**Slab-setting arm: product brief**

**Who needs it**
- Stone-cladding firms and masons' training halls, where two people now lift each slab by hand.
- They want a floor-standing, hand-guided vacuum manipulator arm that lets one person pick a slab lying flat and set it upright on a wall grid.
- Their own fitters maintain it with hand tools and catalogue spares.

**What it must do**
- Payload: 50 kg.
- Slabs: 800 x 600 x 30 mm and 900 x 750 x 25 mm granite.
- Reach: 2 m from the stand's centre to the tool's centre, all round the stand, turning without limit.
- Pick a slab whose top face lies 0.1 m above the floor. Set it upright with its middle up to 1.2 m high.
- Speed: 0.5 m/s up and down; 4 s from flat to upright.
- Hand force to raise or lower a slab: at most 80 N.

**Safety**
- Let go, the arm stays where it is, on a floor up to 1 degree out of level.
- The grip holds twice the slab's weight after any single hose or seal fails.
- If the supply fails, a warning sounds and the slab is held for 5 minutes. It can still be set down.
- A hanging slab can't be released by mistake.

**Where it stands**
- On a finished floor that may not be drilled. Its stand keeps within 3.2 x 3.2 m, under a 3 m ceiling.
- Mass: at most 450 kg.
- Stone dust and splashed water.
- Available: dry compressed air at 0.6 MPa through a 14 mm hose, and 230 V sockets.

**Supply**
- 50 a year.
- The maker runs a general machine and fabrication works. It has regular suppliers for castings, forgings, extrusions, mouldings, gears, heat treatment, coatings, pneumatics and electrics.

The designer's answer:

**What the slab asks of the arm**

An 800 x 600 x 30 slab weighs 39 kg and a 900 x 750 x 25 one 46 kg, so 50 kg covers both. Held upright, the slab's middle hangs about 0.3 m in front of the tool's swivel.

I allow 41 kg for the tool, 34 for the forearm, 24 for the head and 44 for the bars with their link. With the arm straight out, the moments are:
- at the elbow, 1.1 m from the swivel: 1.3 kN m
- at the column, 2.27 m from it: 3.2 kN m

**Carrying the weight**

| Choice | Taken | Rejected, and why |
|---|---|---|
| Lift | air cylinder on a rigid arm | Counterweight: 171 kg at 1 m needs 342 kg on a 0.5 m tail, which breaks the mass limit. Rope hoist: a slab 0.3 m off its line would swing |
| Arm | two parallel bars | One bar: the head would tilt by 31 degrees |
| Stand | four bolt-on legs | Ballast on an 800 plate: 3.2 kN m / 0.4 m = 8 kN, or 815 kg |
| Controls | air only | Electric: a second supply among water and dust, when lift and vacuum already need air |

**Lift**

The bars are 1,000 long and 200 apart. Buffers on the lower bar meet two pads under the upper one and stop the lift at 31.2 degrees either way, which gives 1,037 mm of travel.

A link 300 from the column takes the cylinder. At the top of the lift the force is 1.68 kN / 0.3 / 0.968 = 5.78 kN; the 0.968 is for the cylinder's lean. A 125 bore needs 0.47 MPa for that. A 100 bore would need 0.74 MPa, more than the supply. The 380 stroke leaves 34 mm past each buffer.

The forearm can stand sideways, so the bars must resist twist. Half of 1.3 kN m in a 100 x 100 x 4 box gives 9 MPa of shear. Each pivot has two sealed double-row bearings in a boss 156 long. I estimate 7.7 kN on the worst one while the cylinder carries. If the rod lock, 125 to one side, carries instead, a bearing at the link can see 5.78 x (0.5 + 125/135) = 8.2 kN. The static rating is 15.3.

**Turning and holding**

| Axis | Needs | Has |
|---|---|---|
| Swing | 3.2 kN m; 56 N m to hold on a 1 degree lean | taper bearings 172 apart, 19 kN each; brake 1,200 N x 0.5 x 2 x 0.148 m = 178 N m |
| Lift | 5.78 kN | 6.1 kN at the regulator's limit of 0.5 MPa; rod lock 10 kN |
| Elbow | 1.3 kN m; 23 N m to hold | 50 mm spindle, about 110 MPa; brake 77 N m |
| Swivel | 2.6 N m to hold | acetal friction washer, 9.5 N m loaded |
| Tilt | about 130 N m | 63 bore on a 110 lever: 171 N m at 0.5 MPa |

The operator pushes swing, elbow and swivel by hand, so they need no motor. Springs set both brakes and the rod lock, and air frees them while "move" is held. The elbow turns 251 degrees and the swivel 320, each between welded stops. Swing has no stop, because air enters through a rotary union under the spindle.

The forearm is a 100 box followed by 70 x 4 tube, cranked twice in plan. The tube's root sees about 0.9 kN m / 12.9 cm³ = 70 MPa.

**Standing without anchors**

Without the ramps, machine and slab weigh 3.9 kN. On the inner jack screws, 1,200 out along the legs, the tipping line is 0.85 m from the column. That resists 3.3 kN m, hardly more than the load. The outer screws at 1,850 move the line to 1.31 m and the resistance to 5.2 kN m. The inner ones set the column plumb; the outer ones are then run down until they touch. On a floor 1 degree out, the lowest must reach 3.7 m x 0.0175 = 65 mm, but the screws are 40 long, with bare ends. Longer ones with pads must replace them.

**Gripping two slab sizes**

Four 185 mm cups on 675 x 510 centres cover 860 x 695, which suits the large slab. Each cup sits on a slotted slide. Turned inward, the cups stand on 595 x 395 and cover 780 x 580.

There are two vacuum circuits, each with two cups on a diagonal. Half of the welded tube frame, about 2.5 l, is the reserve of each. At the alarm limit of -45 kPa one circuit presses with 2 x 26,880 mm² x 0.045 MPa = 2.4 kN. At a friction of 0.5 that carries 1.2 kN, or 2.5 slabs. Wet polished stone gives about 0.25, or 1.2 slabs, so a ledge on the cup frame must swing under the slab's lower edge before tilting. Its weight and its room at the wall grid have to be worked out.

**Letting go safely**

Two red buttons, held together, bleed the cylinder so that the slab sinks. The cups vent only when the cylinder's pressure falls below what the bare arm needs, so the slab must already be resting on something. A tank keeps air for this, and a second tank feeds only the whistle. A blocking valve on the cylinder's port traps its air when the supply fails. Check valves trap air in the tilt cylinder too. That air could throw the arm or the cup frame at a fitter who draws a pin, so the blocking valve and both check valves have bleed screws. With the supply off and the arm and the cup frame propped, these empty both cylinders first. They need a key, so no stray hand opens them.

**Making fifty a year**

Nothing here repays a casting pattern or a mould. Tube, plate and turned rings are welded, and the fits are machined afterwards.

| Pieces | Material | Process and what it asks |
|---|---|---|
| Legs, bars | S355 box tube | sawn; legs drilled for their bosses, bars milled from both sides |
| Column, head, forearm, post, cup frame | S235 | laser-cut plate and sawn tube, welded; bores finished last |
| Swing and swivel housings | S355 | turned from thick tube, seats ground |
| Spindles, swivel shaft | C45 | turned; bearing seats ground |
| Cross shaft, pivot pins | 42CrMo4 | turned, ground; pins induction-hardened |
| Fork bushes | C45 | turned, pressed in |
| End washers, brake shoes | S235 | turned |
| Caliper, cup slides | aluminium 6061-T6 | milled, anodised |
| Ramps | aluminium 6061-T6, 4 mm | laser-cut, folded once by 10 degrees, painted yellow with grit against slipping |
| Cabinets, panel, covers, guard | DC01, 1.2 mm | laser-cut, then folded or rolled; corners of cabinets and doors welded shut |
| Friction washer | acetal | laser-cut |

Cylinders, rod lock, valves, ejectors, cups, bearings, seals and fittings are bought.

**Hoses**

Air rises through the spindle and the column to the cabinet. One bundle of ten tubes runs along the upper bar. One tube leaves it there for the elbow brake, and the others follow the forearm to the gripper box. Its loop beside the head must let the forearm reach the right elbow stop at the top of the lift, so its length is proved on the first machine.

**Assembly and service**

1. Bolt the legs under the base plate and screw the ramps to them.
2. Build the column's bearing on the bench and screw it to the pedestal, with the key passing through holes in the brake disc.
3. Pin on the bars, lift drive and head.
4. Add the forearm, then hang the finished gripper on it.
5. Lay the hoses and set the empty and loaded balance.

The pivot pins come out after one M10 screw at each end; at the column, the covers come off first. Most valves stand on plates behind hinged doors.

**Check against the brief**

| Target | Verdict |
|---|---|
| 50 kg | to be weighed: 0.47 MPa is within the regulator's limit of 0.5, but the 10 kg that this leaves must cover the ledge and any error in the masses allowed above |
| Both slabs | met; only 10 mm outside the cups on the small one |
| 2 m reach, all round | met: 2.27 m level, 2.12 m at both ends of the lift |
| Pick at 0.1 m, set at 1.2 m | met: the cups come down to 8 mm above the floor, and the slab's middle rises to 1.26 m |
| 0.5 m/s | to be tested: needs about 630 l/min; the hose-burst valve trips at 800 |
| Tilt in 4 s | to be tested |
| 80 N by hand | to be tested: the cylinder's lean takes about 63 N, leaving 17 for seal friction, or 57 at the piston; if the seals take more, the cylinder's foot pin must move outward to lessen the lean |
| Stays when let go | met for swing, elbow and swivel, with over three times what 1 degree needs, and for lift, 10 kN against 5.78; not shown for tilt: the give and leakage of its trapped air have to be worked out |
| Twice the weight after one failure | missed when wet: 2.5 at friction 0.5, 1.2 at 0.25; wet polished stone to be tested |
| Warning, 5 minutes, set-down | to be tested, with the leakage of real stone |
| No release while hanging | to be tested |
| 3.2 x 3.2 m, 3 m ceiling | met: the legs span 2.76 m square, and 3.17 m with their ramps; 2.59 m high with hoses |
| 450 kg | met on an estimate of about 400 kg: 391 as drawn, of which the eight ramps take 38, and up to 10 for the ledge; the further ramps come on top; to be weighed |
| Undrilled floor | met when level: 5.2 kN m against 3.2 without anchors; at 1 degree, and for the floor's finish, open until the jack screws are changed |
| Dust and water | missed: folding would leave the corners 2.4 mm open, so they are welded shut, but the cabinet doors have a 1 mm gap and no seal; the gap must widen to take a rubber edging, with a filtered vent in each case for the air that valves and ejectors exhaust inside, then to be tested. The edging's way past hinges and lock has to be worked out, and so has the size of the vents: at full speed down, the main regulator lets about 630 l/min into the cabinet |
| Hand tools, catalogue spares | partly met: the brake cylinders are special. Crimped hoses and pressed-in bearings would need a press, so the hose ends are screwed and a threaded puller draws the bearings; notches in the pivot spacers let its claws behind them |

Trade-offs that I accept, save where a change is named:
- The handle is 0.25 m above the tilt hinge, so picking at 0.1 m means stooping to 0.57 m.
- The legs lie on the floor, and stacks must stand clear of them and their ramps. Bare, they would be a 50 mm step to trip over, so aluminium ramps line both sides, at a cost of 38 kg. The legs' outer ends keep the step, the base plate's bare edges are one of 62 mm, and where the jack screws raise a leg, the edges of its ramps stand off the floor. These steps stay open: ends and plate need ramps too, within 3.2 m and 450 kg, and every ramp a toe that follows the floor.
- A full-speed stop would put an estimated 265 MPa into the upper bar's bare 4 mm wall, where the buffers strike. Yield is only 1.3 times that, so two 8 mm pads, one for each end of the travel, are welded on all round. Even 8 kN from each buffer, 27 mm from the side wall, bends pad and wall, 72 x 12 mm together, to 216 N m / 1.73 cm³ = 125 MPa. Beside the pad, the bare wall still takes up to 8 kN x 6 mm / 0.19 cm³ = 250 MPa, so the weld's fatigue has to be worked out. The pads cost 61 mm of lift at each end.
- A hard stop on one outer jack screw puts about 195 MPa into its leg, which yields at 355.
- The brake cylinders need special air galleries, so they are ordered to drawing. Catalogue disc brakes must replace them; their fit has to be worked out.

**Wet slabs, unsealed cabinets, special brakes, short jack screws and steps: not yet cured**

The model that follows has no ledge, no door seals or filtered vents, no catalogue brakes, no long jack screws with pads, and no further ramps. All of them hold up its release.

design.py (build123d, millimetres) builds the pieces and their assembly, and ends with product, the parts list, where each made piece names the folder of its shop programs. Its other words: bodies: what moves as one, the first standing still; joins: how the copies of a body hold; joints: a tree, each at 0 in the pose drawn; stops: copies that meet at the end of a range; loops: pins that close a linkage; followers: pushed along until they touch; cables: drawn only; order: each copy with the way it comes from, and how far; show: about six seconds of the product at work; carries: the load of its use; yearly: how many are made in a year; spec: the ratings, loads, sizes and flows of such a product; drives: what moves each axis; tools: tool points with their payload. Part 1 of 6:

FILE: design.py
"""Air-balanced column manipulator with a four-cup vacuum tool for stone slabs."""
import math

from build123d import *


def steps(start, *runs):
    """A turned face as (diameter, from, to), from its start and a (diameter, end) for each run."""
    ends = [start, *(end for _, end in runs)]
    return [(d, ends[k], end) for k, (d, end) in enumerate(runs)]


def sin(degrees):
    return math.sin(math.radians(degrees))


def cos(degrees):
    return math.cos(math.radians(degrees))


def circle_of(count, diameter, first=0):
    return [(diameter / 2 * cos(first + 360 * k / count), diameter / 2 * sin(first + 360 * k / count)) for k in range(count)]


def corners(across, up):
    return [(i * across / 2, j * up / 2) for i in (-1, 1) for j in (-1, 1)]


# ---- Pose
BASE_TURN, LIFT, ELBOW, TOOL_TURN = 13, 13.5, 66, 22

# ---- General
PITCH = {3: 0.5, 4: 0.7, 5: 0.8, 6: 1, 8: 1.25, 10: 1.5, 12: 1.75, 16: 2}
CLEAR = {3: 3.4, 4: 4.5, 5: 5.5, 6: 6.6, 8: 9, 10: 11, 12: 13.5, 16: 17.5}
SINK = 2.24  # head of an ISO 10642 screw, in diameters
EDGE = 0.5  # lead-in on turned edges
WELD_PLAY = 0.3  # round a tube that is welded into a hole
VENT, SHEET_PILOT = 6, 3.4  # weld vents; pilot of a 4.2 tapping screw
SEAT_FIT, BUSH_FIT = 0.03, 0.045  # interference of N7 seats and of bronze bushes, whose bores close by as much
JOURNAL_PLAY, THREAD_PLAY = 0.02, 0.2  # under size: g6 journals, on which the load stands still, and 6g threads
RELIEF, RELIEF_RAMP = 0.5, 2  # a shank is turned down by so much a side between its two journals

# ---- Outrigger cross and pedestal; box tubes are (width, height, wall, corner radius)
BEAM, BEAM_FROM, BEAM_REACH, BEAM_CAP_T = (100, 50, 4, 8), 55, 1900, 3  # four bolt-on legs
BASE_BOLT_R, BEAM_BOSS_D, BEAM_BOSS_L, BEAM_BOSS_WELD = 475, 25, BEAM[1] - BEAM[2], 2.5  # tapped bosses, welded in a chamfer and dressed flush
BEAM_SCREW, BEAM_SCREW_HEAD = (150, 25), 33.6  # each leg's sunk inner screw
# The inner jack screws carry the machine and set it plumb: 1.9 kN m and 110 MPa in the leg under the loaded arm, which leans the column by 0.1 degree.
# The outer ones are then run down until they touch, against tipping
JACK_R = (1200, 1850)
# Along the leg, across it, and from below (-1) or above (1): the base bolt's boss leaves the stretched underside whole
BEAM_BOSSES = [(*BEAM_SCREW, -1), (BASE_BOLT_R, 0, 1), *((r, 0, -1) for r in JACK_R)]
# A ramp on each side of a leg, from the base plate's corner outward: its lip lies on the leg, clear of the jack screws' holes, and its toe on the floor
RAMP_T, RAMP_FROM, RAMP_LIP, RAMP_TOE = 4, 566, 15, 340
RAMP_L, RAMP_MIDDLE = BEAM_REACH - RAMP_FROM, (BEAM_REACH + RAMP_FROM) / 2
RAMP_SCREW_Y, RAMP_SCREWS = 28, (-600, 0, 600)  # across the leg, and along it from the ramp's middle
BASE_SIDE, BASE_T = 800, 12
POST_D, POST_WALL, PEDESTAL_WALL = 130, 4, 6
BASE_TOP, PEDESTAL_TOP = BEAM[1] + BASE_T, 347
FLANGE_D, FLANGE_T, FLANGE_STOCK, FLANGE_CIRCLE, SPIGOT_D = 250, 14, 15, 210, 116  # both flanges are faced after welding
PEDESTAL_L = PEDESTAL_TOP - FLANGE_T - BASE_TOP
GUSSET_T, GUSSET_EYE, GUSSET_EYE_D = 6, (92, 196), 20
GUSSET = [(POST_D / 2, 130), (170, 0), (335, 0), (115, 240), (POST_D / 2, 240)]
INLET_Z, INLET_HOLE = 228, 24

# ---- A1, column swing; heights are from the floor, bearings are (bore, outside, width)
SWING_UPPER, SWING_LOWER, SWING_SEAL = (70, 110, 25), (60, 95, 23), (85, 110, 10)
SWING_UPPER_Z, SWING_LOWER_Z = 468, 297
DISC_Z, DISC_D, DISC_T, DISC_PILOT, DISC_CIRCLE = 487, 360, 8, 128, 156
DISC_KEYHOLE = 14  # lets a key through to each flange screw
DISC_HOLES = (8, 270, 6)  # in both brake discs: count, circle and size; the pad's dust falls through them
HOUSING_FOOT, HOUSING_TOP, HOUSING_SEAT, FOOT_Z = 295, 516, 130, 534
HOUSING_WELL, HOUSING_WELL_Z = 122, 505  # the heads of the spindle screws turn in it
HOUSING_OUT = steps(HOUSING_FOOT, (SPIGOT_D - 0.2, PEDESTAL_TOP), (HOUSING_SEAT, PEDESTAL_TOP + FLANGE_T), (140, DISC_Z - 12), (176, DISC_Z), (DISC_PILOT - 0.3, HOUSING_TOP))
HOUSING_IN = steps(HOUSING_FOOT, (SWING_LOWER[1] - SEAT_FIT, SWING_LOWER_Z + SWING_LOWER[2]), (88, SWING_UPPER_Z - 70), (102, SWING_UPPER_Z), (SWING_UPPER[1] - SEAT_FIT, HOUSING_WELL_Z), (HOUSING_WELL, HOUSING_TOP))
SPINDLE_END, SPINDLE_PILOT, SPINDLE_CIRCLE, SPINDLE_FLANGE_Z, SPINDLE_TOP = 275, 50, 104, HOUSING_TOP + 2, FOOT_Z + 6
SPINDLE_OUT = steps(SPINDLE_END, (SWING_LOWER[0] - THREAD_PLAY, SWING_LOWER_Z), (SWING_LOWER[0] - JOURNAL_PLAY, 330), (66, SWING_UPPER_Z - 2),
                    (SWING_UPPER[0] - JOURNAL_PLAY, SWING_UPPER_Z + SWING_UPPER[2]), (SWING_SEAL[0], SPINDLE_FLANGE_Z), (125, FOOT_Z), (SPINDLE_PILOT - 0.1, SPINDLE_TOP))
PORT, PORT_PITCH, PORT_DEPTH = 16, 1.5, 16  # air ports M16 x 1.5, ISO 9974
KEY_W, KEY_DEPTH = 8, 2.5  # slot for the tongue of a DIN 5406 tab washer
TAB_T = 1.5
SWING_NUT, ELBOW_NUT, SWIVEL_NUT = (60, 2, 80, 11), (50, 1.5, 70, 11), (35, 1.5, 52, 8)  # DIN 981: thread, pitch, outside, height

# ---- Column
FOOT_T, FOOT_R, FOOT_NOSE_R = 20, 78, 55
COLUMN_TOP, CAP_T, CAP_HOLE, OUTLET_Z = 1360, 12, 114, 1255
FORK, SIDE_T, PLATE_T = 160, 8, 10  # clear width of the forks; cheeks and head plates; link plates and lugs
CHEEK_W, WEB_X, WEB_H = 210, 62, 110
PIVOT_Z, BAR_GAP = 1610, 200
COVER_W, COVER_DEPTH, COVER_T, COVER_POST_D = 220, 62, 1.2, 12
COVER_POSTS = [(x, z) for x in (-75, 75) for z in (-60, 110)]  # from the lower pivot
RAM_X, RAM_Z, LUG_R, LUG_T, LUG_GAP = 205, 600, 40, 15, 26
STRAP, STRAP_T, BRACKET_T = (290, 30), 5, 8
CABINET_X, CABINET_Z = -120, 1037

# ---- Air brakes
SQUAT, SQUAT_H, SQUAT_HOLES, SQUAT_NOSE = 75, 62, 60, 8  # compact cylinder, 63 bore
BRAKE_SPRING = 1200  # N on each pad; 0.43 MPa lifts it off
PAD_D, PAD_T, PAD_SINK, PAD_GAP, SHOE_HOLE, SHOE_STUD = 45, 8, 4.5, 3, 48, 12  # the gap of a released pad takes up the weldments' tolerances
SHOE_D, GUIDE_D, GUIDE_L = SHOE_HOLE - 0.15, 55, 28  # the bore, not the piston rod, takes the braking force
BRAKE_R, CALIPER_W, CALIPER_TOP, CALIPER_BOTTOM = 148, 76, 560, 462
CALIPER_BACK, CALIPER_THROAT, CALIPER_NOSE, CALIPER_CHIN, CALIPER_FILLET = 212, 187, 82, 120, 10
JAW_LOW, JAW_HIGH = DISC_Z - PAD_T, 534
BRAKE_BUSH, BRAKE_BUSH_FLANGE = 12, (18, 1)
BRAKE_PIN, BRAKE_LUG = (-96, FOOT_Z + FOOT_T / 2), (34, FOOT_T)
BRAKE_FORK = CALIPER_W + 2 * BRAKE_BUSH_FLANGE[1] + 0.1  # the lugs are welded on a gauge block
SHOULDER_D, SHOULDER_L, SHOULDER_THREAD = 10, 12, 13  # ISO 7379, M8
ELBOW_BRAKE_R, ANGLE, ANGLE_Z, ANGLE_SCREWS = 128, (90, 75, 8), -27, [(y, z) for y in (-22, 22) for z in (0, 30)]
SEAT_FROM, SEAT_Z = ANGLE[2] + 1, ANGLE[2] - 0.5  # the cylinder's seat is milled on the angle after welding, which takes off its rolled root
SQUAT_VENT, SQUAT_VENT_Z = (10, 1, 6), 12  # thread, pitch and length of the breather's silencer
SQUAT_CHAMBER = (24, SQUAT_H - 10)  # floor and roof of the bore
BRAKE_PORT = -SQUAT / 2 - 16, 0, SQUAT_CHAMBER[1]
GALLERY_D, AIR_GALLERY_X, VENT_GALLERY = 2.5, -34.5, (-30, 20)  # in the wall: they lead the port under the piston, and the breather to the spring's side

# ---- A2, lift
# The buffers strike two pads under the upper bar, one for each end of the lift
BAR, BAR_L, LINK_AT, BAR_END_R, BAR_CAP_T, BAR_CAP_W, BAR_CAP_ARC = (100, 100, 4, 8), 1000, 300, 55, 2, 94, 116
BAR_PIVOTS = (0, LINK_AT, BAR_L)
BAR_CLIPS, BAR_CLIP_Y = (170, 520, 820), -16
PIVOT_BEARING, PIVOT_HOLE = (25, 52, 20.6), 30  # 3205, two rows: C0 is 15.3 kN, and the cranked forearm puts up to 7.7 kN on one
# A bush is pressed into each fork plate, and its coned flange leads the bar in. The forks are welded 0.4 wide, and the pin screws draw them shut
LAND_D, CONE_D, CONE_T = 32, 38, 2
BUSH_L = CONE_T + SIDE_T - 0.2
BOSS_D, BOSS_L, BOSS_BORE = 60, FORK - 2 * CONE_T, 47
BOSS_OUT = steps(0, (BOSS_D, BOSS_L))
BOSS_SEAT = PIVOT_BEARING[1] - SEAT_FIT
# The far bearing lies on its shoulder. The near one is pressed in by both rings until it meets the spacer, so the pin screws load no ball
SHOULDER_GAP = 0.5
FAR_SEAT_L, NEAR_SEAT_L = PIVOT_BEARING[2], PIVOT_BEARING[2] + SHOULDER_GAP
BOSS_IN = steps(0, (BOSS_SEAT, FAR_SEAT_L), (BOSS_BORE, BOSS_L - NEAR_SEAT_L), (BOSS_SEAT, BOSS_L))
SPACER_L, SPACER_BORE, SPACER_COLLAR = BOSS_L - 2 * PIVOT_BEARING[2], 26, (BOSS_BORE - 0.4, 24)  # the collar centres it in the boss until the pin is in
PULLER_NOTCH = 10, 5  # width and depth, across both ends of the spacer: a puller's claws reach behind the inner rings
PIN_D, PIN_L, PIN_THREAD = 25, FORK + 2 * SIDE_T - 1, 24
BUSH_BORE, LINK_BUSH_BORE = PIN_D + SEAT_FIT, PIN_D + 0.5  # the link's upper pin is clamped where the upper bar puts it, so the three links don't fight
WASHER_T, WASHER_LARGE, WASHER_SMALL, WASHER_BEVEL = 8, 46, 38, 3
LINK_DROP, LINK_RADII = 145, (48, 69, 53)
BUFFER_D, BUFFER_H, BUFFER_PAD, BUFFER_PAD_T, BUFFER_Y = 40, 55, (48, 84), 8, 21
LIFT_END = math.degrees(math.acos((BAR[1] + 2 * BUFFER_PAD_T + BUFFER_H) / BAR_GAP))
STRIKE_PAD, STRIKE_AT = (72, 84), BAR_GAP * sin(LIFT_END)  # long enough for the buffers' slip of 12 as they give; distance from the link

# ---- Lift cylinder, 125 bore x 380 stroke; stations are along it from the foot pin
# It has 34 to spare past each buffer; 16 kN and 65 J squeeze the pair by 8 mm, which takes up 18 of them
RAM_BORE, RAM_ROD, RAM_CAP, RAM_CAP_T, RAM_TIES, RAM_CLOSED, RAM_STROKE = 125, 32, 140, 40, 110, 676, 380
RAM_PORT, RAM_PORT_PITCH, RAM_PORT_DEPTH = 20.955, 1.814, 15  # G1/2, ISO 228
EYE_R, EYE_T, EYE_H, EYE_TOP_W, EYE_BUSH = 35, 25, 70, 120, 28
END_PLATE_T, END_PLATE_W, RAM_FRONT, RAM_GLAND = 12, 146, 567, 70
RAM_REAR = EYE_H + END_PLATE_T
LOCK_Y, LOCK_SIDE, LOCK_H, LOCK_HOLES, LOCK_PORT = -125, 90, 150, 66, 32  # the lock holds 10 kN, and the loaded arm puts 5.8 on it
LOCK_FLOAT, LOCK_SPOT = 1, (20, 0.3)  # it hangs on shoulder screws, free by so much across and along, and follows its rod
LOCK_ROD_D, LOCK_ROD_L, LOCK_ROD_AT = 20, 550, 100
GUARD_Y, GUARD_T, GUARD_DEPTH, GUARD_FROM, GUARD_SCREWS = -175, 1.2, 103, 52, (-150, -90)
FOOT_PIN_L = LUG_GAP + 2 * LUG_T - 1
CROSS_BEARING, CROSS_BALL, CROSS_OUTER_W = (30, 47, 22), 40.7, 18  # spherical plain bearings GE 30, ISO 12240-1
CROSS_D, CROSS_FLAT, CROSS_STUB, ROD_THREAD = 50, 21, 20, (27, 2)
CROSS_Y, CROSS_SEAT, CROSS_JOURNAL = (FORK + PLATE_T) / 2, CROSS_BEARING[1] - SEAT_FIT, CROSS_BEARING[0] - JOURNAL_PLAY
CROSS_IN, CROSS_END = (CROSS_Y + s * CROSS_BEARING[2] / 2 for s in (-1, 1))
COLLAR_D, COLLAR_L, COLLAR_FROM, COLLAR_SOCKET, COLLAR_SET = 40, 44, -CROSS_END - 1, 17, 10
CROSS_OUT = steps(-203, (CROSS_STUB, COLLAR_FROM - COLLAR_L - 2), (CROSS_JOURNAL, -CROSS_IN), (34, 3 - CROSS_IN), (CROSS_D, CROSS_IN - 3), (34, CROSS_IN), (CROSS_JOURNAL, CROSS_END - 0.5))
STEM_THREAD = 12
STEM_OUT = steps(COLLAR_SOCKET, (LOCK_ROD_D, LOCK_ROD_AT - 12), (STEM_THREAD, LOCK_ROD_AT + 20))

# ---- Head and A3, elbow; from the head's lower pin
HEAD_TOP, HEAD_FRONT, ELBOW_X = 286, 230, 165
HEAD = [(-45, -68), (80, -68), (HEAD_FRONT, 110), (HEAD_FRONT, HEAD_TOP), (-45, HEAD_TOP)]
RIB_T, RIB_L, RIB_Z = 8, 124, (114, HEAD_TOP - 8)
ELBOW_DISC_D = 310
ELBOW_BEARING, ELBOW_SEAL, ELBOW_LOWER_Z, ELBOW_UPPER_Z = (50, 80, 20), (58, 80, 8), 60, 253
SLEEVE_D, SLEEVE_FOOT, SLEEVE_TOP, HUB_D, HUB_Z, HUB_BORE, HUB_CIRCLE = 90, 60, 283, 86, 303, 45, 68
SLEEVE_OUT = steps(SLEEVE_FOOT, (SLEEVE_D, SLEEVE_TOP))
SLEEVE_IN = steps(SLEEVE_FOOT, (ELBOW_BEARING[1] - SEAT_FIT, ELBOW_LOWER_Z + ELBOW_BEARING[2]), (70, ELBOW_UPPER_Z), (ELBOW_BEARING[1] - SEAT_FIT, SLEEVE_TOP))
ELBOW_END = 35
ELBOW_OUT = steps(ELBOW_END, (ELBOW_BEARING[0] - THREAD_PLAY, ELBOW_LOWER_Z), (ELBOW_BEARING[0] - JOURNAL_PLAY, ELBOW_UPPER_Z + ELBOW_BEARING[2]),
                  (ELBOW_SEAL[0], SLEEVE_TOP + 2), (HUB_D, HUB_Z), (HUB_BORE - 0.1, HUB_Z + 6))
ELBOW_RELIEF = (ELBOW_OUT[1][0], ELBOW_LOWER_Z + ELBOW_BEARING[2] + 4, ELBOW_UPPER_Z - 4)
# Of the line from elbow to swivel. Further to the right, the forearm would meet the lowered bars; to the left, the grips stay 100 and the cups 35 off the column at any lift, swivel and tilt
ELBOW_SWEEP = (-116, 135)

# ---- Forearm, cranked in plan
ARM_BOX, ARM_Z, ARM_TAIL, ARM_NOSE, ARM_CAP_T = (100, 100, 3, 6), 355, -70, 370, 10
HUB_H, HUB_SINK, HUB_SINK_D = 2 * (ARM_Z - HUB_Z), 20, 14
TUBE_D, TUBE_WALL, BEND_R = 70, 4, 75
LEGS, CRANKS = (470, 540, 265), (38, 45)
TUBE_FROM, DIAPHRAGM_T = 65, 8  # the tube runs back to a diaphragm, which is welded through the hub's hole
DROP, DROP_FLANGE_T = 338, 10
STOP_T, STOP_RADII, STOP_ARC = 8, (52, 96), (360 + ELBOW_SWEEP[0] - ELBOW_SWEEP[1]) / 4  # one block on the disc, one under the forearm
ARM_CLIP_X = 300

# ---- A4, swivel; from the spool's underside
# The shaft slides in both bearings and hangs on an acetal washer, pulled down by the tool and a 200 N wave spring:
# at a friction of 0.2 it holds 5 N m empty and 9.5 N m loaded, against 2.6 N m from a lean of one degree
SWIVEL_BEARING, SWIVEL_LOWER_Z, SWIVEL_UPPER_Z = (40, 80, 18), 6, 134
FRICTION, FRICTION_Z, FRICTION_SEAT, WAVE, WAVE_H = (81, 91.4, 3), 154, 92, (41, 50, 0.8), 4
SPOOL_H, SPOOL_TOP_D, TOOL_CIRCLE = 170, 140, 122
SPOOL_OUT = steps(0, (158, 6), (106, SPOOL_H - 12), (SPOOL_TOP_D, SPOOL_H))
SPOOL_IN = steps(0, (SWIVEL_BEARING[1] - SEAT_FIT, SWIVEL_LOWER_Z + SWIVEL_BEARING[2]), (72, SWIVEL_UPPER_Z), (SWIVEL_BEARING[1] - SEAT_FIT, FRICTION_Z), (FRICTION_SEAT, SPOOL_H))
DROP_FLANGE_OUT = steps(-4, (FRICTION_SEAT - 0.1, 0), (SPOOL_TOP_D, DROP_FLANGE_T))
DROP_FLANGE_IN = steps(-4, (60, DROP_FLANGE_T))
SOCKET_TOP, SOCKET_FOOT, SOCKET_D, SOCKET_BOLTS, SOCKET_CLEAR, SOCKET_SINK = -3, -125, 70, (-45, -90), 10.2, (17, 26)
RING_Z, RING_TOP, SHAFT_TOP = FRICTION_Z + FRICTION[2], 169, 182
RING_T = 8.5  # when the tool is pushed up, the thrust ring meets the flange's spigot and spares the wave spring
RING_OUT, RING_IN = steps(RING_Z, (90, RING_Z + RING_T), (50, RING_TOP)), steps(RING_Z, (SWIVEL_NUT[0] + 0.05, RING_TOP))
SHAFT_OUT = steps(-112, (SWIVEL_BEARING[0] - 0.05, SOCKET_TOP), (WAVE[1], SWIVEL_LOWER_Z - WAVE_H), (SWIVEL_BEARING[0] - JOURNAL_PLAY, RING_Z), (SWIVEL_NUT[0], SHAFT_TOP))
SHAFT_RELIEF = (SHAFT_OUT[2][0], SWIVEL_LOWER_Z + SWIVEL_BEARING[2] + 4, SWIVEL_UPPER_Z - 4)
SWIVEL_SWEEP, SWIVEL_MIDDLE = 160, 70  # to each side of a middle that suits the hose's loop
SWIVEL_STOP_RADII, SWIVEL_BLOCK_ARC = (42, 58), 7

# ---- Tool post and handle bracket; +y points to the cups
STEM, STEM_FOOT = (50, 50, 3, 6), -730
SHIELD_R, SHIELD_H = 70, 110
HINGE_Y, HINGE_Z, EAR_R, HINGE_PIN, HINGE_BUSH = 70, -702, 28, 16, 20
RAIL, BRACE, BRACE_SLOPE, BRACE_FOOT = (35, 35, 2.5, 5), (30, 30, 2, 4), 30, -145
MAST_Y, MAST_FOOT, MAST_TOP = -445, -752, -399
SEAT, SEAT_T, SEAT_HOLES, SEAT_Y = (80, 76), 8, (56, 30), -457
HANDLE_D, HANDLE_WALL, HANDLE_L, HANDLE_Z, GRIP_D, GRIP_L = 25, 2.5, 550, -451, 34, 105
PANEL, PANEL_PAD, PANEL_SCREWS = (328, 112), (30, 100), (18, 86)
BUTTONS, PILOTS, SELECTORS = [(-58, 36), (58, 36)], [(-126, 40), (126, 40)], [(-128, -38), (128, -38)]
BUTTON_D, PILOT_D = 22, 16
END_SCREWS = [(-42, 0), (42, 0)]  # in the plates that close the panel's ends
HANDLE_HOLE, MANIFOLD_Y, MANIFOLD_T, MANIFOLD_SCREWS, MANIFOLD_PORTS = HANDLE_D + WELD_PLAY, 36, 13, (-9, 9), (-20, 0, 20)  # manifold behind the mast
FILTER_Z, FILTER_SCREWS = -625, [(-29, -18), (29, -18)]
BOX_Z = -333

# ---- A5, tilt, and the cup frame
FRAME, FRAME_Y, CUPS, UPRIGHT_L, CRANK, FRAME_CAP_T = (50, 50, 2, 4), 185, (675, 510), 580, 110, 2
CUP_BUSH_D, CUP_BUSH_BORE, CUP_BUSH_L, CUP_D, CUP_H = 25, 12.5, 54, 185, 76
# Each cup sits on a slotted slide behind its upright, which the nut in front clamps at any angle and up to 70 inward.
# Turned by 145 degrees, the cups stand on 595 x 395 and seal on a slab of 800 x 600. Each port lies square to its slot and has a swivelling elbow,
# so the same tubes serve both settings
SLIDE, SLIDE_NOSE, SLIDE_TRAVEL, SLIDE_SLOT, SLIDE_SCREWS = (120, 50, 20), 28, 70, 13, 34
T_HEAD, SLIDE_POCKET, SLIDE_FLOOR = (22, 8), (101, 22.5, 4.5), 9  # DIN 787 M12; the pocket's length, width and corner radius
# The frame is welded tight. The left upright opens into the upper cross tube, the right one into the lower: two vacuum reserves of 2.5 l
FRAME_WAY, FRAME_PORT, FRAME_PORT_AT, FRAME_SOCKET_OUT = 12, (12, 1.5), 375, steps(0, (20, 12))
HINGE_LUG_R, ROD_LUG_R, ROD_LUG_T, ROD_BUSH, ROD_Y = 20, 17, 15, 18, 137
TILT_Y, TILT_Z, TILT_CLOSED, TILT_STROKE, TILT_CAP = -455, -810, 417, 175, 75  # 63 bore; the stroke's ends are the stops, and the fork's thread sets the cups upright
HINGE_GRIP = STEM[0] + 4 * PLATE_T + 3
CLIP_GROOVE, CLIP_T, CLIP_PLAY = 12, 1.3, 0.3  # DIN 6799
BRANCH_Z, CROSSING_Z, CROSSING_OFF, CROSSING_CLIP = HINGE_Z - CRANK / 2, HINGE_Z - CRANK - 15, (6, 15), 120  # the lower cups' tubes cross behind the lower cross tube
TIE, TIE_LIFT, TIE_GAP = (4.8, 1.2), 1.5, 16  # two ties hold each branch; how high they pass through its foot, and how far apart

# ---- Cabinets
SHEET, CASE, CABINET_DEPTH, BOX_DEPTH, DOOR_DEPTH, DOOR_GAP = 1.2, (300, 400), 180, 70, 20, 1
CASE_BOLTS, CASE_STUDS, CLINCH_HOLE, STANDOFF_HOLE, STANDOFF_H = (260, 350), (220, 280), 8.7, 7.1, 12
BOARD, BOARD_T = (240, 360), 2  # mounting plates
HINGE_AT, HINGE_HOLES, TAPPING_HOLE = (-130, 130), (18, 24), 2.7
LEAF, LEAF_T, KNUCKLE_R, KNUCKLE_Z, DOOR_OPEN = (16, 40), 1.5, 3, 3.5, 120  # hinges with a stop
LOCK_AT, LOCK_D, KEEPER, KEEPER_T = (98, 8), 19, (22, 50), 3
LOCK_PLUG, LOCK_FACE, LOCK_NUT_H, LOCK_PEG, LOCK_PEG_ARC, LOCK_TURN = 12, 6, 6, 3, 15, 90  # the cam and its quarter turn
KNOB_AT, KNOB_NECK, LAMP_AT, GAUGE_AT = (-72, 108), 30, (76, 116), (-72, -88)
TAG_AT = (-105, 182)
WHISTLE_AT, CABINET_VENTS = (160, 36), [(-105, 70), (-128, 70)]  # up and out on the sides
MULTI_D, GROMMET_HOLE = 32, 14
CABINET_MULTI, CABINET_GROMMETS, CABINET_PORT = (90, 110), [(115, 40), (-115, 40), (-115, 65), (-115, 90)], (48, 75)  # across and out; up and out on the sides
FILTER_WAYS, RESERVE_WAYS = (-11, 11), (84, 106)  # of the two vacuum circuits
BOX_MULTIS, BOX_GROMMETS = ([25], [48]), ([65], [*FILTER_WAYS, *RESERVE_WAYS])  # across, in the top and in the bottom
# Air units on the mounting plates: the kind, where it stands and how it is turned
BOARD_Z, AIR_Z, MAIN_Y, VALVE_H, PORT_GAP = STANDOFF_H + BOARD_T, 24, 14, 22, 11
MAIN_Z, MAIN_ROW = CABINET_PORT[1] - BOARD_Z, CABINET_PORT[0] - MAIN_Y  # the main line runs straight from wall to wall
CABINET_UNITS = {"Filter set-1": ("filter", -45, MAIN_ROW, 0), "Main regulator-1": ("main", 60, MAIN_ROW, 0),
                 "Tank-1": ("tank", -52, -128, 135), "Tank-2": ("tank", 52, -128, 135),
                 "Balance regulator-1": ("regulator", -78, 98, 0), "Balance regulator-2": ("regulator", -62, 156, 0),
                 "Select valve-1": ("select", 10, 132, 90), "Balance switch-1": ("balance", 38, 130, 90), "Balance switch-2": ("balance", 66, 130, 90),
                 "Brake valve-1": ("brake", 92, 128, 90), "Supply valve-1": ("supply", -60, -64, 0),
                 "Lowering valve-1": ("lowering", 14, -33, 90), "Hold valve-1": ("hold", 38, -29, 90), "Set-down valve-1": ("set-down", 62, -29, 90),
                 "Shuttle valve-1": ("shuttle", 110, -33, 90), "Shuttle valve-2": ("shuttle", 86, -33, 90)}
BOX_UNITS = {"Manifold-1": ("manifold", BOX_MULTIS[0][0], 105, 180), "Manifold-2": ("manifold", 45, 5, 0),
             "Guard valve-1": ("guard", -45, 65, 0), "Alarm valve-1": ("alarm", 50, 68, 0), "Enable valve-1": ("enable", 50, 38, 0),
             "Ejector-1": ("ejector", -55, 25, 0), "Ejector-2": ("ejector", -55, -12, 0),
             "Vacuum switch-1": ("switch", -50, -48, 0), "Vacuum switch-2": ("switch", 60, -78, 0),
             "Slab switch-1": ("slab", -27, -78, 0), "Slab switch-2": ("slab", 60, -48, 0), "Shuttle valve-3": ("shuttle", -60, -150, 0),
             "Suction valve-1": ("suction", -45, -118, 0), "Suction valve-2": ("suction", 45, -118, 180)}
# The ports of each valve, numbered to ISO 11727: 1 supply, 2 and 4 outlets, 3 and 5 exhausts or second supplies, 10 and 12 pilots.
# "2b" is a second fitting on port 2, plugged where it has no tube. Ports that are not listed are open through silencers
VALVES = {
    "supply": ("1", "2", "2b"),  # over 0.5 MPa 1 to 2, else 2 to exhaust
    "select": ("10", "3", "2", "1", "12"),  # 12 sets 1 to 2, 10 sets 3 to 2; it stays as set
    "balance": ("high", "high b", "low", "low b", "1", "2"),  # 1 to 2 while high is less than 0.04 MPa over low, else 2 to exhaust
    "brake": ("12", "1", "2", "2b", "2c"),  # at rest 2 to exhaust, piloted 1 to 2
    "set-down": ("sense", "3", "2", "2b", "5", "4"),  # over 0.28 MPa 3 to 2 and 4 to exhaust, else 5 to 4 and 2 to exhaust
    "hold": ("12", "1", "1b", "2", "2b", "2c"),  # at rest 2 to exhaust; piloted by 0.42 MPa 1 to 2, until the pilot falls under 0.2
    "lowering": ("12", "12b", "5", "4", "1"),  # at rest 5 to 4; piloted 4 to exhaust, and 1 to its throttle
    "shuttle": ("a", "2", "b"),  # the higher of a and b to 2
    "suction": ("10", "10b", "1", "2b", "2"),  # at rest 1 to 2; piloted 1 shut, and 2 to exhaust
    "switch": ("sense", "sense b", "3", "1", "2", "2b"),  # beyond -45 kPa 1 to 2, else 3 to 2; without a tube, 3 is its exhaust
    "slab": ("sense", "sense b", "1", "2"),  # beyond -5 kPa 2 to exhaust, else 1 to 2
    "guard": ("12", "5", "4", "1", "2"),  # piloted by 0.5 MPa 1 to 2 and 4 to exhaust, else 5 to 4 and 2 to exhaust
    "enable": ("10", "1", "1b", "2", "2b"),  # at rest 1 to 2, piloted 2 to exhaust
    "alarm": ("12", "1", "2"),  # at rest 2 to exhaust, piloted 1 to 2
}
SCREWS_APART = {"filter": 106, "main": 76, "tank": 104, "regulator": 58, "ejector": 106, "manifold": 76, **{kind: PORT_GAP * len(ports) + 18 for kind, ports in VALVES.items()}}
UNIT_FOOT, TAIL_L = 4, 8
BUTTON_VALVE, PILOT_VALVE = (BUTTON_D, 30, 40, 2), (PILOT_D, 22, 26, 2)  # neck, side, depth, hoses
SELECTOR_VALVE, BALANCE_VALVE = (PILOT_D, 22, 26, 3), (PILOT_D, 22, 26, 2)
TRIM_BODY, GAUGE_BODY = (KNOB_NECK, 42, 36, 2), (PILOT_D, 22, 26, 1)
BUNDLE_D, CLIP_REACH = 20, 20

ON_FLOOR, HANGING = (Align.CENTER, Align.CENTER, Align.MIN), (Align.CENTER, Align.CENTER, Align.MAX)
X, Y, Z = Vector(1, 0, 0), Vector(0, 1, 0), Vector(0, 0, 1)
FLIP = Rot(0, 180, 0)


# ---- Features and sketches that many pieces share
def facing(point, way, across=None):
    """A place at point whose z axis looks along way."""
    return Plane(point, x_dir=across, z_dir=way).location


def drill(d, depth, *places):
    with Locations(*places):
        Cylinder(d / 2, depth, align=HANGING, mode=Mode.SUBTRACT)


def tap(d, depth, *places):
    """A blind thread, drilled three pitches deeper."""
    drill(d, depth, *places)
    drill(round(d - PITCH[d] + 0.01, 1), depth + 3 * PITCH[d], *places)


def countersink(d, *places):
    with Locations(*places):
        Cone(0, SINK * d / 2, SINK * d / 2, align=HANGING, mode=Mode.SUBTRACT)


def stud(d, height, *places):
    with Locations(*places or [(0, 0, 0)]):
        Cylinder(d / 2, height, align=ON_FLOOR)


def holes(d, points):
    with Locations(*points):
        Circle(d / 2, mode=Mode.SUBTRACT)


def flank(runs, side=1, edge=EDGE):
    """(radius, z) along a turned face, outside (1) or inside (-1), with its proud corners chamfered."""
    points = []
    for k, (d, z0, z1) in enumerate(runs):
        r = d / 2
        low, high = (edge if not 0 <= j < len(runs) else max(0, min(edge, round(side * (d - runs[j][0]) / 4, 1))) for j in (k - 1, k + 1))
        points += [(r - side * low, z0), (r, z0 + low)] if low else [(r, z0)]
        points += [(r, z1 - high), (r - side * high, z1)] if high else [(r, z1)]
    return points


def half_section(points):
    with BuildSketch(Plane.XZ) as section:
        with BuildLine():
            Polyline(*points, close=True)
        make_face()
    return section.sketch


def turned(outside, inside=None, edge=EDGE):
    bore = flank(inside, -1, edge) if inside else [(0, outside[0][1]), (0, outside[-1][2])]
    return half_section(flank(outside, 1, edge) + bore[::-1])


def ring(outside, inside, z=0):
    with BuildSketch(Plane.XY.offset(z)) as section:
        Circle(outside / 2)
        Circle(inside / 2, mode=Mode.SUBTRACT)
    return section.sketch


def box_tube(size, plane=Plane.XY):
    width, height, wall, radius = size
    with BuildSketch(plane) as section:
        RectangleRounded(width, height, radius)
        RectangleRounded(width - 2 * wall, height - 2 * wall, radius - wall, mode=Mode.SUBTRACT)
    return section.sketch


def rounded(width, height, radius, z=0):
    with BuildSketch(Plane.XY.offset(z)) as section:
        RectangleRounded(width, height, radius)
    return section.sketch


def arch(radius, below):
    """A round top about the origin, on straight sides that reach down by below."""
    with BuildSketch() as section:
        with BuildLine():
            Polyline((-radius, 0), (-radius, -below), (radius, -below), (radius, 0))
            ThreePointArc((radius, 0), (0, radius), (-radius, 0))
        make_face()
    return section.sketch


def belt(first, second):
    """The outline drawn tight round two circles (y, radius) on the y axis, the first one below."""
    (y0, r0), (y1, r1) = first, second
    lean = math.degrees(math.asin((r0 - r1) / (y1 - y0)))
    low, high = ((r * cos(lean), y + r * sin(lean)) for y, r in (first, second))
    with BuildSketch() as section:
        with BuildLine():
            Line(low, high)
            ThreePointArc(high, (0, y1 + r1), (-high[0], high[1]))
            Line((-high[0], high[1]), (-low[0], low[1]))
            ThreePointArc((-low[0], low[1]), (0, y0 - r0), low)
        make_face()
    return section.sketch


def sector(inner, outer, half_angle, plane=Plane.XY):
    spot = lambda r, a: (r * cos(a), r * sin(a))
    with BuildSketch(plane) as section:
        with BuildLine():
            for r in (inner, outer):
                ThreePointArc(spot(r, -half_angle), (r, 0), spot(r, half_angle))
            for a in (-half_angle, half_angle):
                Line(spot(inner, a), spot(outer, a))
        make_face()
    return section.sketch


def channel(plane, span, depth, t):
    """A sheet folded up at both edges, with an inside radius of one thickness."""
    with BuildSketch(plane) as section:
        with Locations((0, depth)):
            RectangleRounded(span, 2 * depth, 2 * t)
            RectangleRounded(span - 2 * t, 2 * depth - 2 * t, t, mode=Mode.SUBTRACT)
            Rectangle(span, depth, align=(Align.CENTER, Align.MIN), mode=Mode.SUBTRACT)
    return section.sketch


def tray(size, depth):
    """Four flanges folded up from a flat bottom."""
    extrude(channel(Plane.XZ, size[0], depth, SHEET), size[1] / 2 - 2 * SHEET, both=True)
    extrude(channel(Plane.YZ, size[1], depth, SHEET), size[0] / 2 - 2 * SHEET, both=True)


def hexagon(flats, z=0):
    with BuildSketch(Plane.XY.offset(z)) as section:
        RegularPolygon(flats / 2, 6, major_radius=False)
    return section.sketch


def tab_slot(d, end, length):
    """The slot for a tab washer's tongue, on +x, milled in from the threaded end."""
    with BuildSketch(Plane.YZ.offset(d / 2 - KEY_DEPTH)) as slot:
        with Locations((0, end)):
            SlotOverall(2 * length, KEY_W, rotation=90)
    extrude(slot.sketch, KEY_DEPTH, mode=Mode.SUBTRACT)


def relief(d, start, end):
    """Turns a shank down between two journals of diameter d."""
    r = d / 2
    revolve(half_section([(r, start), (r - RELIEF, start + RELIEF_RAMP), (r - RELIEF, end - RELIEF_RAMP), (r, end), (r + 1, end), (r + 1, start)]), Axis.Z, mode=Mode.SUBTRACT)


def mitre(z, angle, keep):
    split(bisect_by=Plane((0, 0, z), z_dir=(-sin(angle), 0, cos(angle))), keep=keep)


def unit_screws(units):
    return [(x + side * SCREWS_APART[kind] / 2 * cos(turn), y + side * SCREWS_APART[kind] / 2 * sin(turn)) for kind, x, y, turn in units for side in (-1, 1)]


# ---- Outrigger cross and pedestal
def make_ramp():
    """A folded sheet along x, about its middle; the leg's axis is y = 0 and the floor z = 0."""
    edge, top = BEAM[0] / 2, BEAM[1]
    slope = math.degrees(math.atan2(top, RAMP_TOE - edge))
    with BuildPart() as p:
        with BuildSketch(Plane.YZ):
            Polygon((RAMP_LIP, top), (edge, top), (RAMP_TOE, 0), (RAMP_TOE + RAMP_T * sin(slope), RAMP_T * cos(slope)),
                    (edge + RAMP_T * math.tan(math.radians(slope / 2)), top + RAMP_T), (RAMP_LIP, top + RAMP_T), align=None)
        extrude(amount=RAMP_L / 2, both=True)
        drill(CLEAR[4], RAMP_T, *((x, RAMP_SCREW_Y, top + RAMP_T) for x in RAMP_SCREWS))
    return p.part


def make_outrigger():
    with BuildPart() as p:
        extrude(box_tube(BEAM, Plane.XY.offset(BEAM_FROM)), BEAM_REACH - BEAM_FROM)
        drill(CLEAR[16], BEAM[2], *(facing((x, BEAM[1] / 2, z), Y) for z, x, side in BEAM_BOSSES if side < 0))
        drill(BEAM_BOSS_D, BEAM[2], *(facing((x, side * BEAM[1] / 2, z), Y * side) for z, x, side in BEAM_BOSSES))
        drill(4, BEAM[2], *(facing((s * RAMP_SCREW_Y, BEAM[1] / 2, RAMP_MIDDLE + x), Y) for s in (-1, 1) for x in RAMP_SCREWS))
    return p.part


def make_outrigger_cap():
    with BuildPart() as p:
        with BuildSketch():
            RectangleRounded(BEAM[0] - BEAM[2], BEAM[1] - BEAM[2], BEAM[3] - BEAM[2] / 2)
            holes(VENT, [(0, -12)])
        extrude(amount=BEAM_CAP_T)
    return p.part


BEAM_BOSS_OUT = steps(0, (BEAM_BOSS_D - 0.2, BEAM_BOSS_L))


def make_outrigger_boss():
    with BuildPart() as p:
        r = BEAM_BOSS_OUT[0][0] / 2
        revolve(half_section([(0, 0), (r - BEAM_BOSS_WELD, 0), (r, BEAM_BOSS_WELD), *flank(BEAM_BOSS_OUT)[2:], (0, BEAM_BOSS_L)]), Axis.Z)
        Hole(16 / 2)
    return p.part


BASE_SCREWS = circle_of(4, 2 * math.hypot(*BEAM_SCREW), 45 + math.degrees(math.atan2(*BEAM_SCREW[::-1])))


def make_base_plate():
    with BuildPart() as p:
        with BuildSketch():
            RectangleRounded(BASE_SIDE, BASE_SIDE, 10)
            holes(CLEAR[16] + 1.5, circle_of(4, 2 * BASE_BOLT_R, 45))
            holes(20, [(0, 0)])  # drains the pedestal
        extrude(amount=BASE_T)
        with Locations(*((x, y, BASE_T) for x, y in BASE_SCREWS)):
            CounterSinkHole(CLEAR[16] / 2, BEAM_SCREW_HEAD / 2, counter_sink_angle=90)
    return p.part


def make_pedestal_tube():
    with BuildPart() as p:
        extrude(ring(POST_D, POST_D - 2 * PEDESTAL_WALL), PEDESTAL_L)
        drill(INLET_HOLE, 2 * PEDESTAL_WALL, facing((POST_D / 2, 0, INLET_Z - BASE_TOP), X))
    return p.part


def make_gusset():
    with BuildPart() as p:
        with BuildSketch():
            Polygon(*GUSSET, align=None)
            holes(GUSSET_EYE_D, [GUSSET_EYE])
        extrude(amount=GUSSET_T)
    return p.part


def make_pedestal_flange():
    with BuildPart() as p:
        extrude(ring(FLANGE_D, SPIGOT_D), FLANGE_T)
        with PolarLocations(FLANGE_CIRCLE / 2, 4):
            Hole(12 / 2)
    return p.part


# ---- A1, column swing
def make_column_housing():
    with BuildPart() as p:
        revolve(turned(HOUSING_OUT, HOUSING_IN, 1), Axis.Z)
        drill(6, 12, *((x, y, DISC_Z) for x, y in circle_of(6, DISC_CIRCLE, 30)))
    return p.part


def make_housing_flange():
    with BuildPart() as p:
        extrude(ring(FLANGE_D, HOUSING_SEAT + WELD_PLAY), FLANGE_T)
        with Locations((0, 0, FLANGE_T)), PolarLocations(FLANGE_CIRCLE / 2, 4):
            CounterSinkHole(CLEAR[12] / 2, SINK * 12 / 2, counter_sink_angle=90)
    return p.part


def make_brake_disc():
    with BuildPart() as p:
        extrude(ring(DISC_D, DISC_PILOT), DISC_T)
        with Locations((0, 0, DISC_T)), PolarLocations(DISC_CIRCLE / 2, 6, 30):
            CounterSinkHole(CLEAR[6] / 2, SINK * 6 / 2, counter_sink_angle=90)
        with PolarLocations(FLANGE_CIRCLE / 2, 4):
            Hole(DISC_KEYHOLE / 2)
        with PolarLocations(DISC_HOLES[1] / 2, DISC_HOLES[0]):
            Hole(DISC_HOLES[2] / 2)
    return p.part


SWING_SLOT, ELBOW_SLOT, SWIVEL_SLOT = 28, 31, 19


def make_column_spindle():
    with BuildPart() as p:
        revolve(turned(SPINDLE_OUT, edge=1), Axis.Z)
        Hole((PORT - PORT_PITCH) / 2, SPINDLE_TOP)  # the supply air rises through it
        drill(PORT, PORT_DEPTH, (0, 0, SPINDLE_TOP), facing((0, 0, SPINDLE_END), -Z))
        drill(CLEAR[10], FOOT_Z - SPINDLE_FLANGE_Z, *((x, y, FOOT_Z) for x, y in circle_of(8, SPINDLE_CIRCLE, 22.5)))
        tab_slot(SWING_NUT[0], SPINDLE_END, SWING_SLOT)
    return p.part


# ---- Column
def make_column_foot():
    with BuildPart() as p:
        with BuildSketch():
            add(belt((0, FOOT_R), (RAM_X, FOOT_NOSE_R)), rotation=-90)
            Rectangle(FOOT_R, BRAKE_FORK + 2 * PLATE_T + 4, align=(Align.MAX, Align.CENTER))
            holes(SPINDLE_PILOT, [(0, 0)])
            holes(10, circle_of(8, SPINDLE_CIRCLE, 22.5))
        extrude(amount=FOOT_T)
    return p.part


COLUMN_L = COLUMN_TOP - FOOT_Z - FOOT_T


def make_column_tube():
    with BuildPart() as p:
        extrude(ring(POST_D, POST_D - 2 * POST_WALL), COLUMN_L)
        drill(PORT, 2 * POST_WALL, facing((0, -POST_D / 2, OUTLET_Z - FOOT_Z - FOOT_T), -Y))
    return p.part


def make_column_cap():
    with BuildPart() as p:
        with BuildSketch():
            Rectangle(CHEEK_W, FORK)
            holes(CAP_HOLE, [(0, 0)])  # lets a hand reach the outlet's union
        extrude(amount=CAP_T)
    return p.part


def make_cheek():
    with BuildPart() as p:
        with BuildSketch():
            with Locations((0, BAR_GAP)):
                add(arch(CHEEK_W / 2, PIVOT_Z + BAR_GAP - COLUMN_TOP))
            holes(PIVOT_HOLE, [(0, 0), (0, BAR_GAP)])
            holes(CLEAR[6], COVER_POSTS)
        extrude(amount=SIDE_T)
    return p.part


def make_cheek_web():
    with BuildPart() as p:
        Box(FORK, WEB_H, SIDE_T, align=ON_FLOOR)
    return p.part


def make_cylinder_lug():
    with BuildPart() as p:
        extrude(arch(LUG_R, RAM_Z - FOOT_Z - FOOT_T), LUG_T)
        Hole(PIN_D / 2)
    return p.part


def make_brake_lug():
    with BuildPart() as p:
        with BuildSketch():
            with Locations((-FOOT_R - BRAKE_PIN[0], 0)):
                Rectangle(*BRAKE_LUG, align=(Align.MAX, Align.CENTER))
            holes(BRAKE_BUSH, [(0, 0)])
        extrude(amount=PLATE_T)
    return p.part


def make_cabinet_bracket():
    back = CABINET_X + STRAP_T
    with BuildPart() as p:
        with BuildSketch():
            Polygon((back, -110), (back + 10, -110), (-25, -55), (-25, 55), (back + 10, 110), (back, 110), align=None)
            holes(POST_D, [(0, 0)])
        extrude(amount=BRACKET_T, dir=Z)
    return p.part


def make_strap():
    with BuildPart() as p:
        with BuildSketch():
            RectangleRounded(*STRAP, 3)
            holes(CLEAR[6] + 0.4, [(-CASE_BOLTS[0] / 2, 0), (CASE_BOLTS[0] / 2, 0)])
        extrude(amount=STRAP_T)
    return p.part


COVER_SIDE, COVER_RIM = PIVOT_Z + BAR_GAP - COLUMN_TOP, COVER_DEPTH - COVER_T


def make_cover_face():
    with BuildPart() as p:
        extrude(arch(COVER_W / 2, COVER_SIDE), COVER_T)
    return p.part


def make_cover_rim():
    with BuildPart() as p:
        extrude(arch(COVER_W / 2, COVER_SIDE), COVER_RIM)
        extrude(arch(COVER_W / 2 - COVER_T, COVER_SIDE), COVER_RIM, mode=Mode.SUBTRACT)
    return p.part


COVER_POST_OUT, COVER_POST_THREAD = steps(0, (COVER_POST_D, COVER_RIM)), 14


def make_cover_post():
    with BuildPart() as p:
        revolve(turned(COVER_POST_OUT), Axis.Z)
        tap(6, COVER_POST_THREAD, (0, 0, COVER_RIM))
    return p.part


# ---- Brakes
CALIPER_THREAD = 16


def make_caliper():
    """About the column's axis, with heights from the floor."""
    with BuildPart() as p:
        with BuildSketch(Plane.XZ) as side:
            Polygon((-CALIPER_BACK, CALIPER_BOTTOM), (-CALIPER_CHIN, CALIPER_BOTTOM), (-CALIPER_CHIN, JAW_LOW), (-CALIPER_THROAT, JAW_LOW),
                    (-CALIPER_THROAT, JAW_HIGH), (-CALIPER_NOSE, JAW_HIGH), (-CALIPER_NOSE, CALIPER_TOP), (-CALIPER_BACK, CALIPER_TOP), align=None)
            fillet(side.vertices().filter_by_position(Axis.X, -CALIPER_THROAT - 1, -CALIPER_THROAT + 1), CALIPER_FILLET)
        extrude(amount=CALIPER_W / 2, both=True)
        drill(SHOE_HOLE, CALIPER_TOP - JAW_HIGH, (-BRAKE_R, 0, CALIPER_TOP))
        tap(6, CALIPER_THREAD, *((x - BRAKE_R, y, CALIPER_TOP) for x, y in corners(SQUAT_HOLES, SQUAT_HOLES)))
        drill(5, JAW_LOW - CALIPER_BOTTOM, (-BRAKE_R, 0, JAW_LOW))
        tap(8, CALIPER_THREAD + 2, *(facing((BRAKE_PIN[0], s * CALIPER_W / 2, BRAKE_PIN[1]), Y * s) for s in (-1, 1)))
    return p.part


COLUMN_SHOE_L = CALIPER_TOP - SQUAT_NOSE - (DISC_Z + DISC_T + PAD_GAP + PAD_T)
ELBOW_SHOE_L = ARM_Z + ANGLE_Z + SEAT_Z - SQUAT_NOSE - (HEAD_TOP + DISC_T + PAD_GAP + PAD_T)
SHOE_THREAD = 12


def shoe_steps(length):
    return steps(0, (SHOE_D, length), (7.5, length + 3.15), (10, length + SHOE_STUD))


def shoe(length):
    with BuildPart() as p:
        revolve(turned(shoe_steps(length)), Axis.Z)
        tap(5, SHOE_THREAD, facing((0, 0, 0), -Z))
    return p.part


def make_column_brake_shoe():
    return shoe(COLUMN_SHOE_L)


def make_elbow_brake_shoe():
    return shoe(ELBOW_SHOE_L)


ANGLE_SEAT = ELBOW_BRAKE_R + ARM_TAIL - ARM_CAP_T


def make_brake_bracket():
    """A length of angle: one leg along x carries the cylinder, the other stands up along y."""
    with BuildPart() as p:
        with BuildSketch():
            Rectangle(ANGLE[0], ANGLE[2], align=Align.MIN)
            Rectangle(ANGLE[2], ANGLE[1], align=Align.MIN)
            with Locations((SEAT_FROM, SEAT_Z)):
                Rectangle(*ANGLE[:2], align=Align.MIN, mode=Mode.SUBTRACT)
        extrude(amount=CALIPER_W / 2, both=True)
        drill(GUIDE_D + WELD_PLAY, ANGLE[2], facing((ANGLE_SEAT, ANGLE[2], 0), Y))
        drill(6, ANGLE[2], *(facing((ANGLE_SEAT + x, ANGLE[2], z), Y) for x, z in corners(SQUAT_HOLES, SQUAT_HOLES)))
        screws = [facing((ANGLE[2], z - ANGLE_Z, y), X) for y, z in ANGLE_SCREWS]
        drill(CLEAR[8], ANGLE[2], *screws)
        countersink(8, *screws)
    return p.part


GUIDE_OUT, GUIDE_IN = steps(0, (GUIDE_D, GUIDE_L)), steps(0, (SHOE_HOLE, GUIDE_L))


def make_shoe_guide():
    with BuildPart() as p:
        revolve(turned(GUIDE_OUT, GUIDE_IN), Axis.Z)
    return p.part


# ---- A2, parallelogram
def make_bar():
    with BuildPart() as p:
        extrude(box_tube(BAR, Plane.YZ.offset(-BAR_END_R)), BAR_L + 2 * BAR_END_R)
        with BuildSketch(Plane.XZ):
            SlotCenterPoint((BAR_L / 2, 0), (0, 0), 2 * BAR_END_R)
            holes(BOSS_D + WELD_PLAY, [(x, 0) for x in BAR_PIVOTS])
        extrude(amount=BAR[0], both=True, mode=Mode.INTERSECT)
        drill(3, BAR[2], *((x, BAR_CLIP_Y, BAR[1] / 2) for x in BAR_CLIPS))  # for hose clips; they vent the tube in welding
    return p.part

def make_bar_cap():
    with BuildPart() as p:
        extrude(sector(BAR_END_R, BAR_END_R + BAR_CAP_T, BAR_CAP_ARC / 2), BAR_CAP_W / 2, both=True)
    return p.part


def make_bar_boss():
    with BuildPart() as p:
        revolve(turned(BOSS_OUT, BOSS_IN), Axis.Z)
    return p.part


def make_strike_pad():
    with BuildPart() as p:
        with BuildSketch():
            RectangleRounded(*STRIKE_PAD, 4)
        extrude(amount=BUFFER_PAD_T)
    return p.part


def make_buffer_pad():
    with BuildPart() as p:
        with BuildSketch():
            RectangleRounded(*BUFFER_PAD, 4)
            holes(8, [(0, -BUFFER_Y), (0, BUFFER_Y)])
        extrude(amount=BUFFER_PAD_T)
    return p.part


PIN_OUT, FOOT_PIN_OUT = steps(0, (PIN_D - 0.01, PIN_L)), steps(0, (PIN_D - 0.01, FOOT_PIN_L))
SPACER_OUT = steps(0, (LAND_D, (SPACER_L - SPACER_COLLAR[1]) / 2), (SPACER_COLLAR[0], (SPACER_L + SPACER_COLLAR[1]) / 2), (LAND_D, SPACER_L))
SPACER_IN = steps(0, (SPACER_BORE, SPACER_L))


def make_pivot_pin():
    with BuildPart() as p:
        revolve(turned(PIN_OUT, edge=1), Axis.Z)
        tap(10, PIN_THREAD, (0, 0, PIN_L), facing((0, 0, 0), -Z))
    return p.part


def make_pivot_spacer():
    with BuildPart() as p:
        revolve(turned(SPACER_OUT, SPACER_IN), Axis.Z)
        with Locations((0, 0, 0), (0, 0, SPACER_L)):
            Box(LAND_D + 1, PULLER_NOTCH[0], 2 * PULLER_NOTCH[1], mode=Mode.SUBTRACT)
    return p.part


BUSH_R = (PIVOT_HOLE + SEAT_FIT) / 2
BUSH_FLANK = [(LAND_D / 2, 0), (CONE_D / 2, CONE_T - 0.4), (CONE_D / 2, CONE_T), (BUSH_R, CONE_T), (BUSH_R, BUSH_L - EDGE), (BUSH_R - EDGE, BUSH_L)]


def fork_bush(bore):
    """z = 0 is the land that bears on the bearing's inner ring."""
    with BuildPart() as p:
        revolve(half_section(BUSH_FLANK + flank(steps(0, (bore, BUSH_L)), -1)[::-1]), Axis.Z)
    return p.part


def make_pivot_bush():
    return fork_bush(BUSH_BORE)


def make_link_bush():
    return fork_bush(LINK_BUSH_BORE)


def washer_flank(d):
    return [(d / 2 - EDGE, 0), (d / 2, EDGE), (d / 2, WASHER_T - WASHER_BEVEL), (d / 2 - WASHER_BEVEL, WASHER_T)]


def end_washer(d):
    with BuildPart() as p:
        revolve(half_section([(0, 0), *washer_flank(d), (0, WASHER_T)]), Axis.Z)
        with Locations((0, 0, WASHER_T)):
            CounterSinkHole(CLEAR[10] / 2, SINK * 10 / 2, counter_sink_angle=90)
    return p.part


def make_large_end_washer():
    return end_washer(WASHER_LARGE)


def make_small_end_washer():
    return end_washer(WASHER_SMALL)


def make_link_plate():
    top, middle, bottom = LINK_RADII
    with BuildPart() as p:
        with BuildSketch():
            add(belt((0, middle), (BAR_GAP, top)))
            add(belt((-LINK_DROP, bottom), (0, middle)))
            holes(PIVOT_HOLE, [(0, 0), (0, BAR_GAP)])
            holes(CROSS_SEAT, [(0, -LINK_DROP)])
        extrude(amount=PLATE_T)
    return p.part
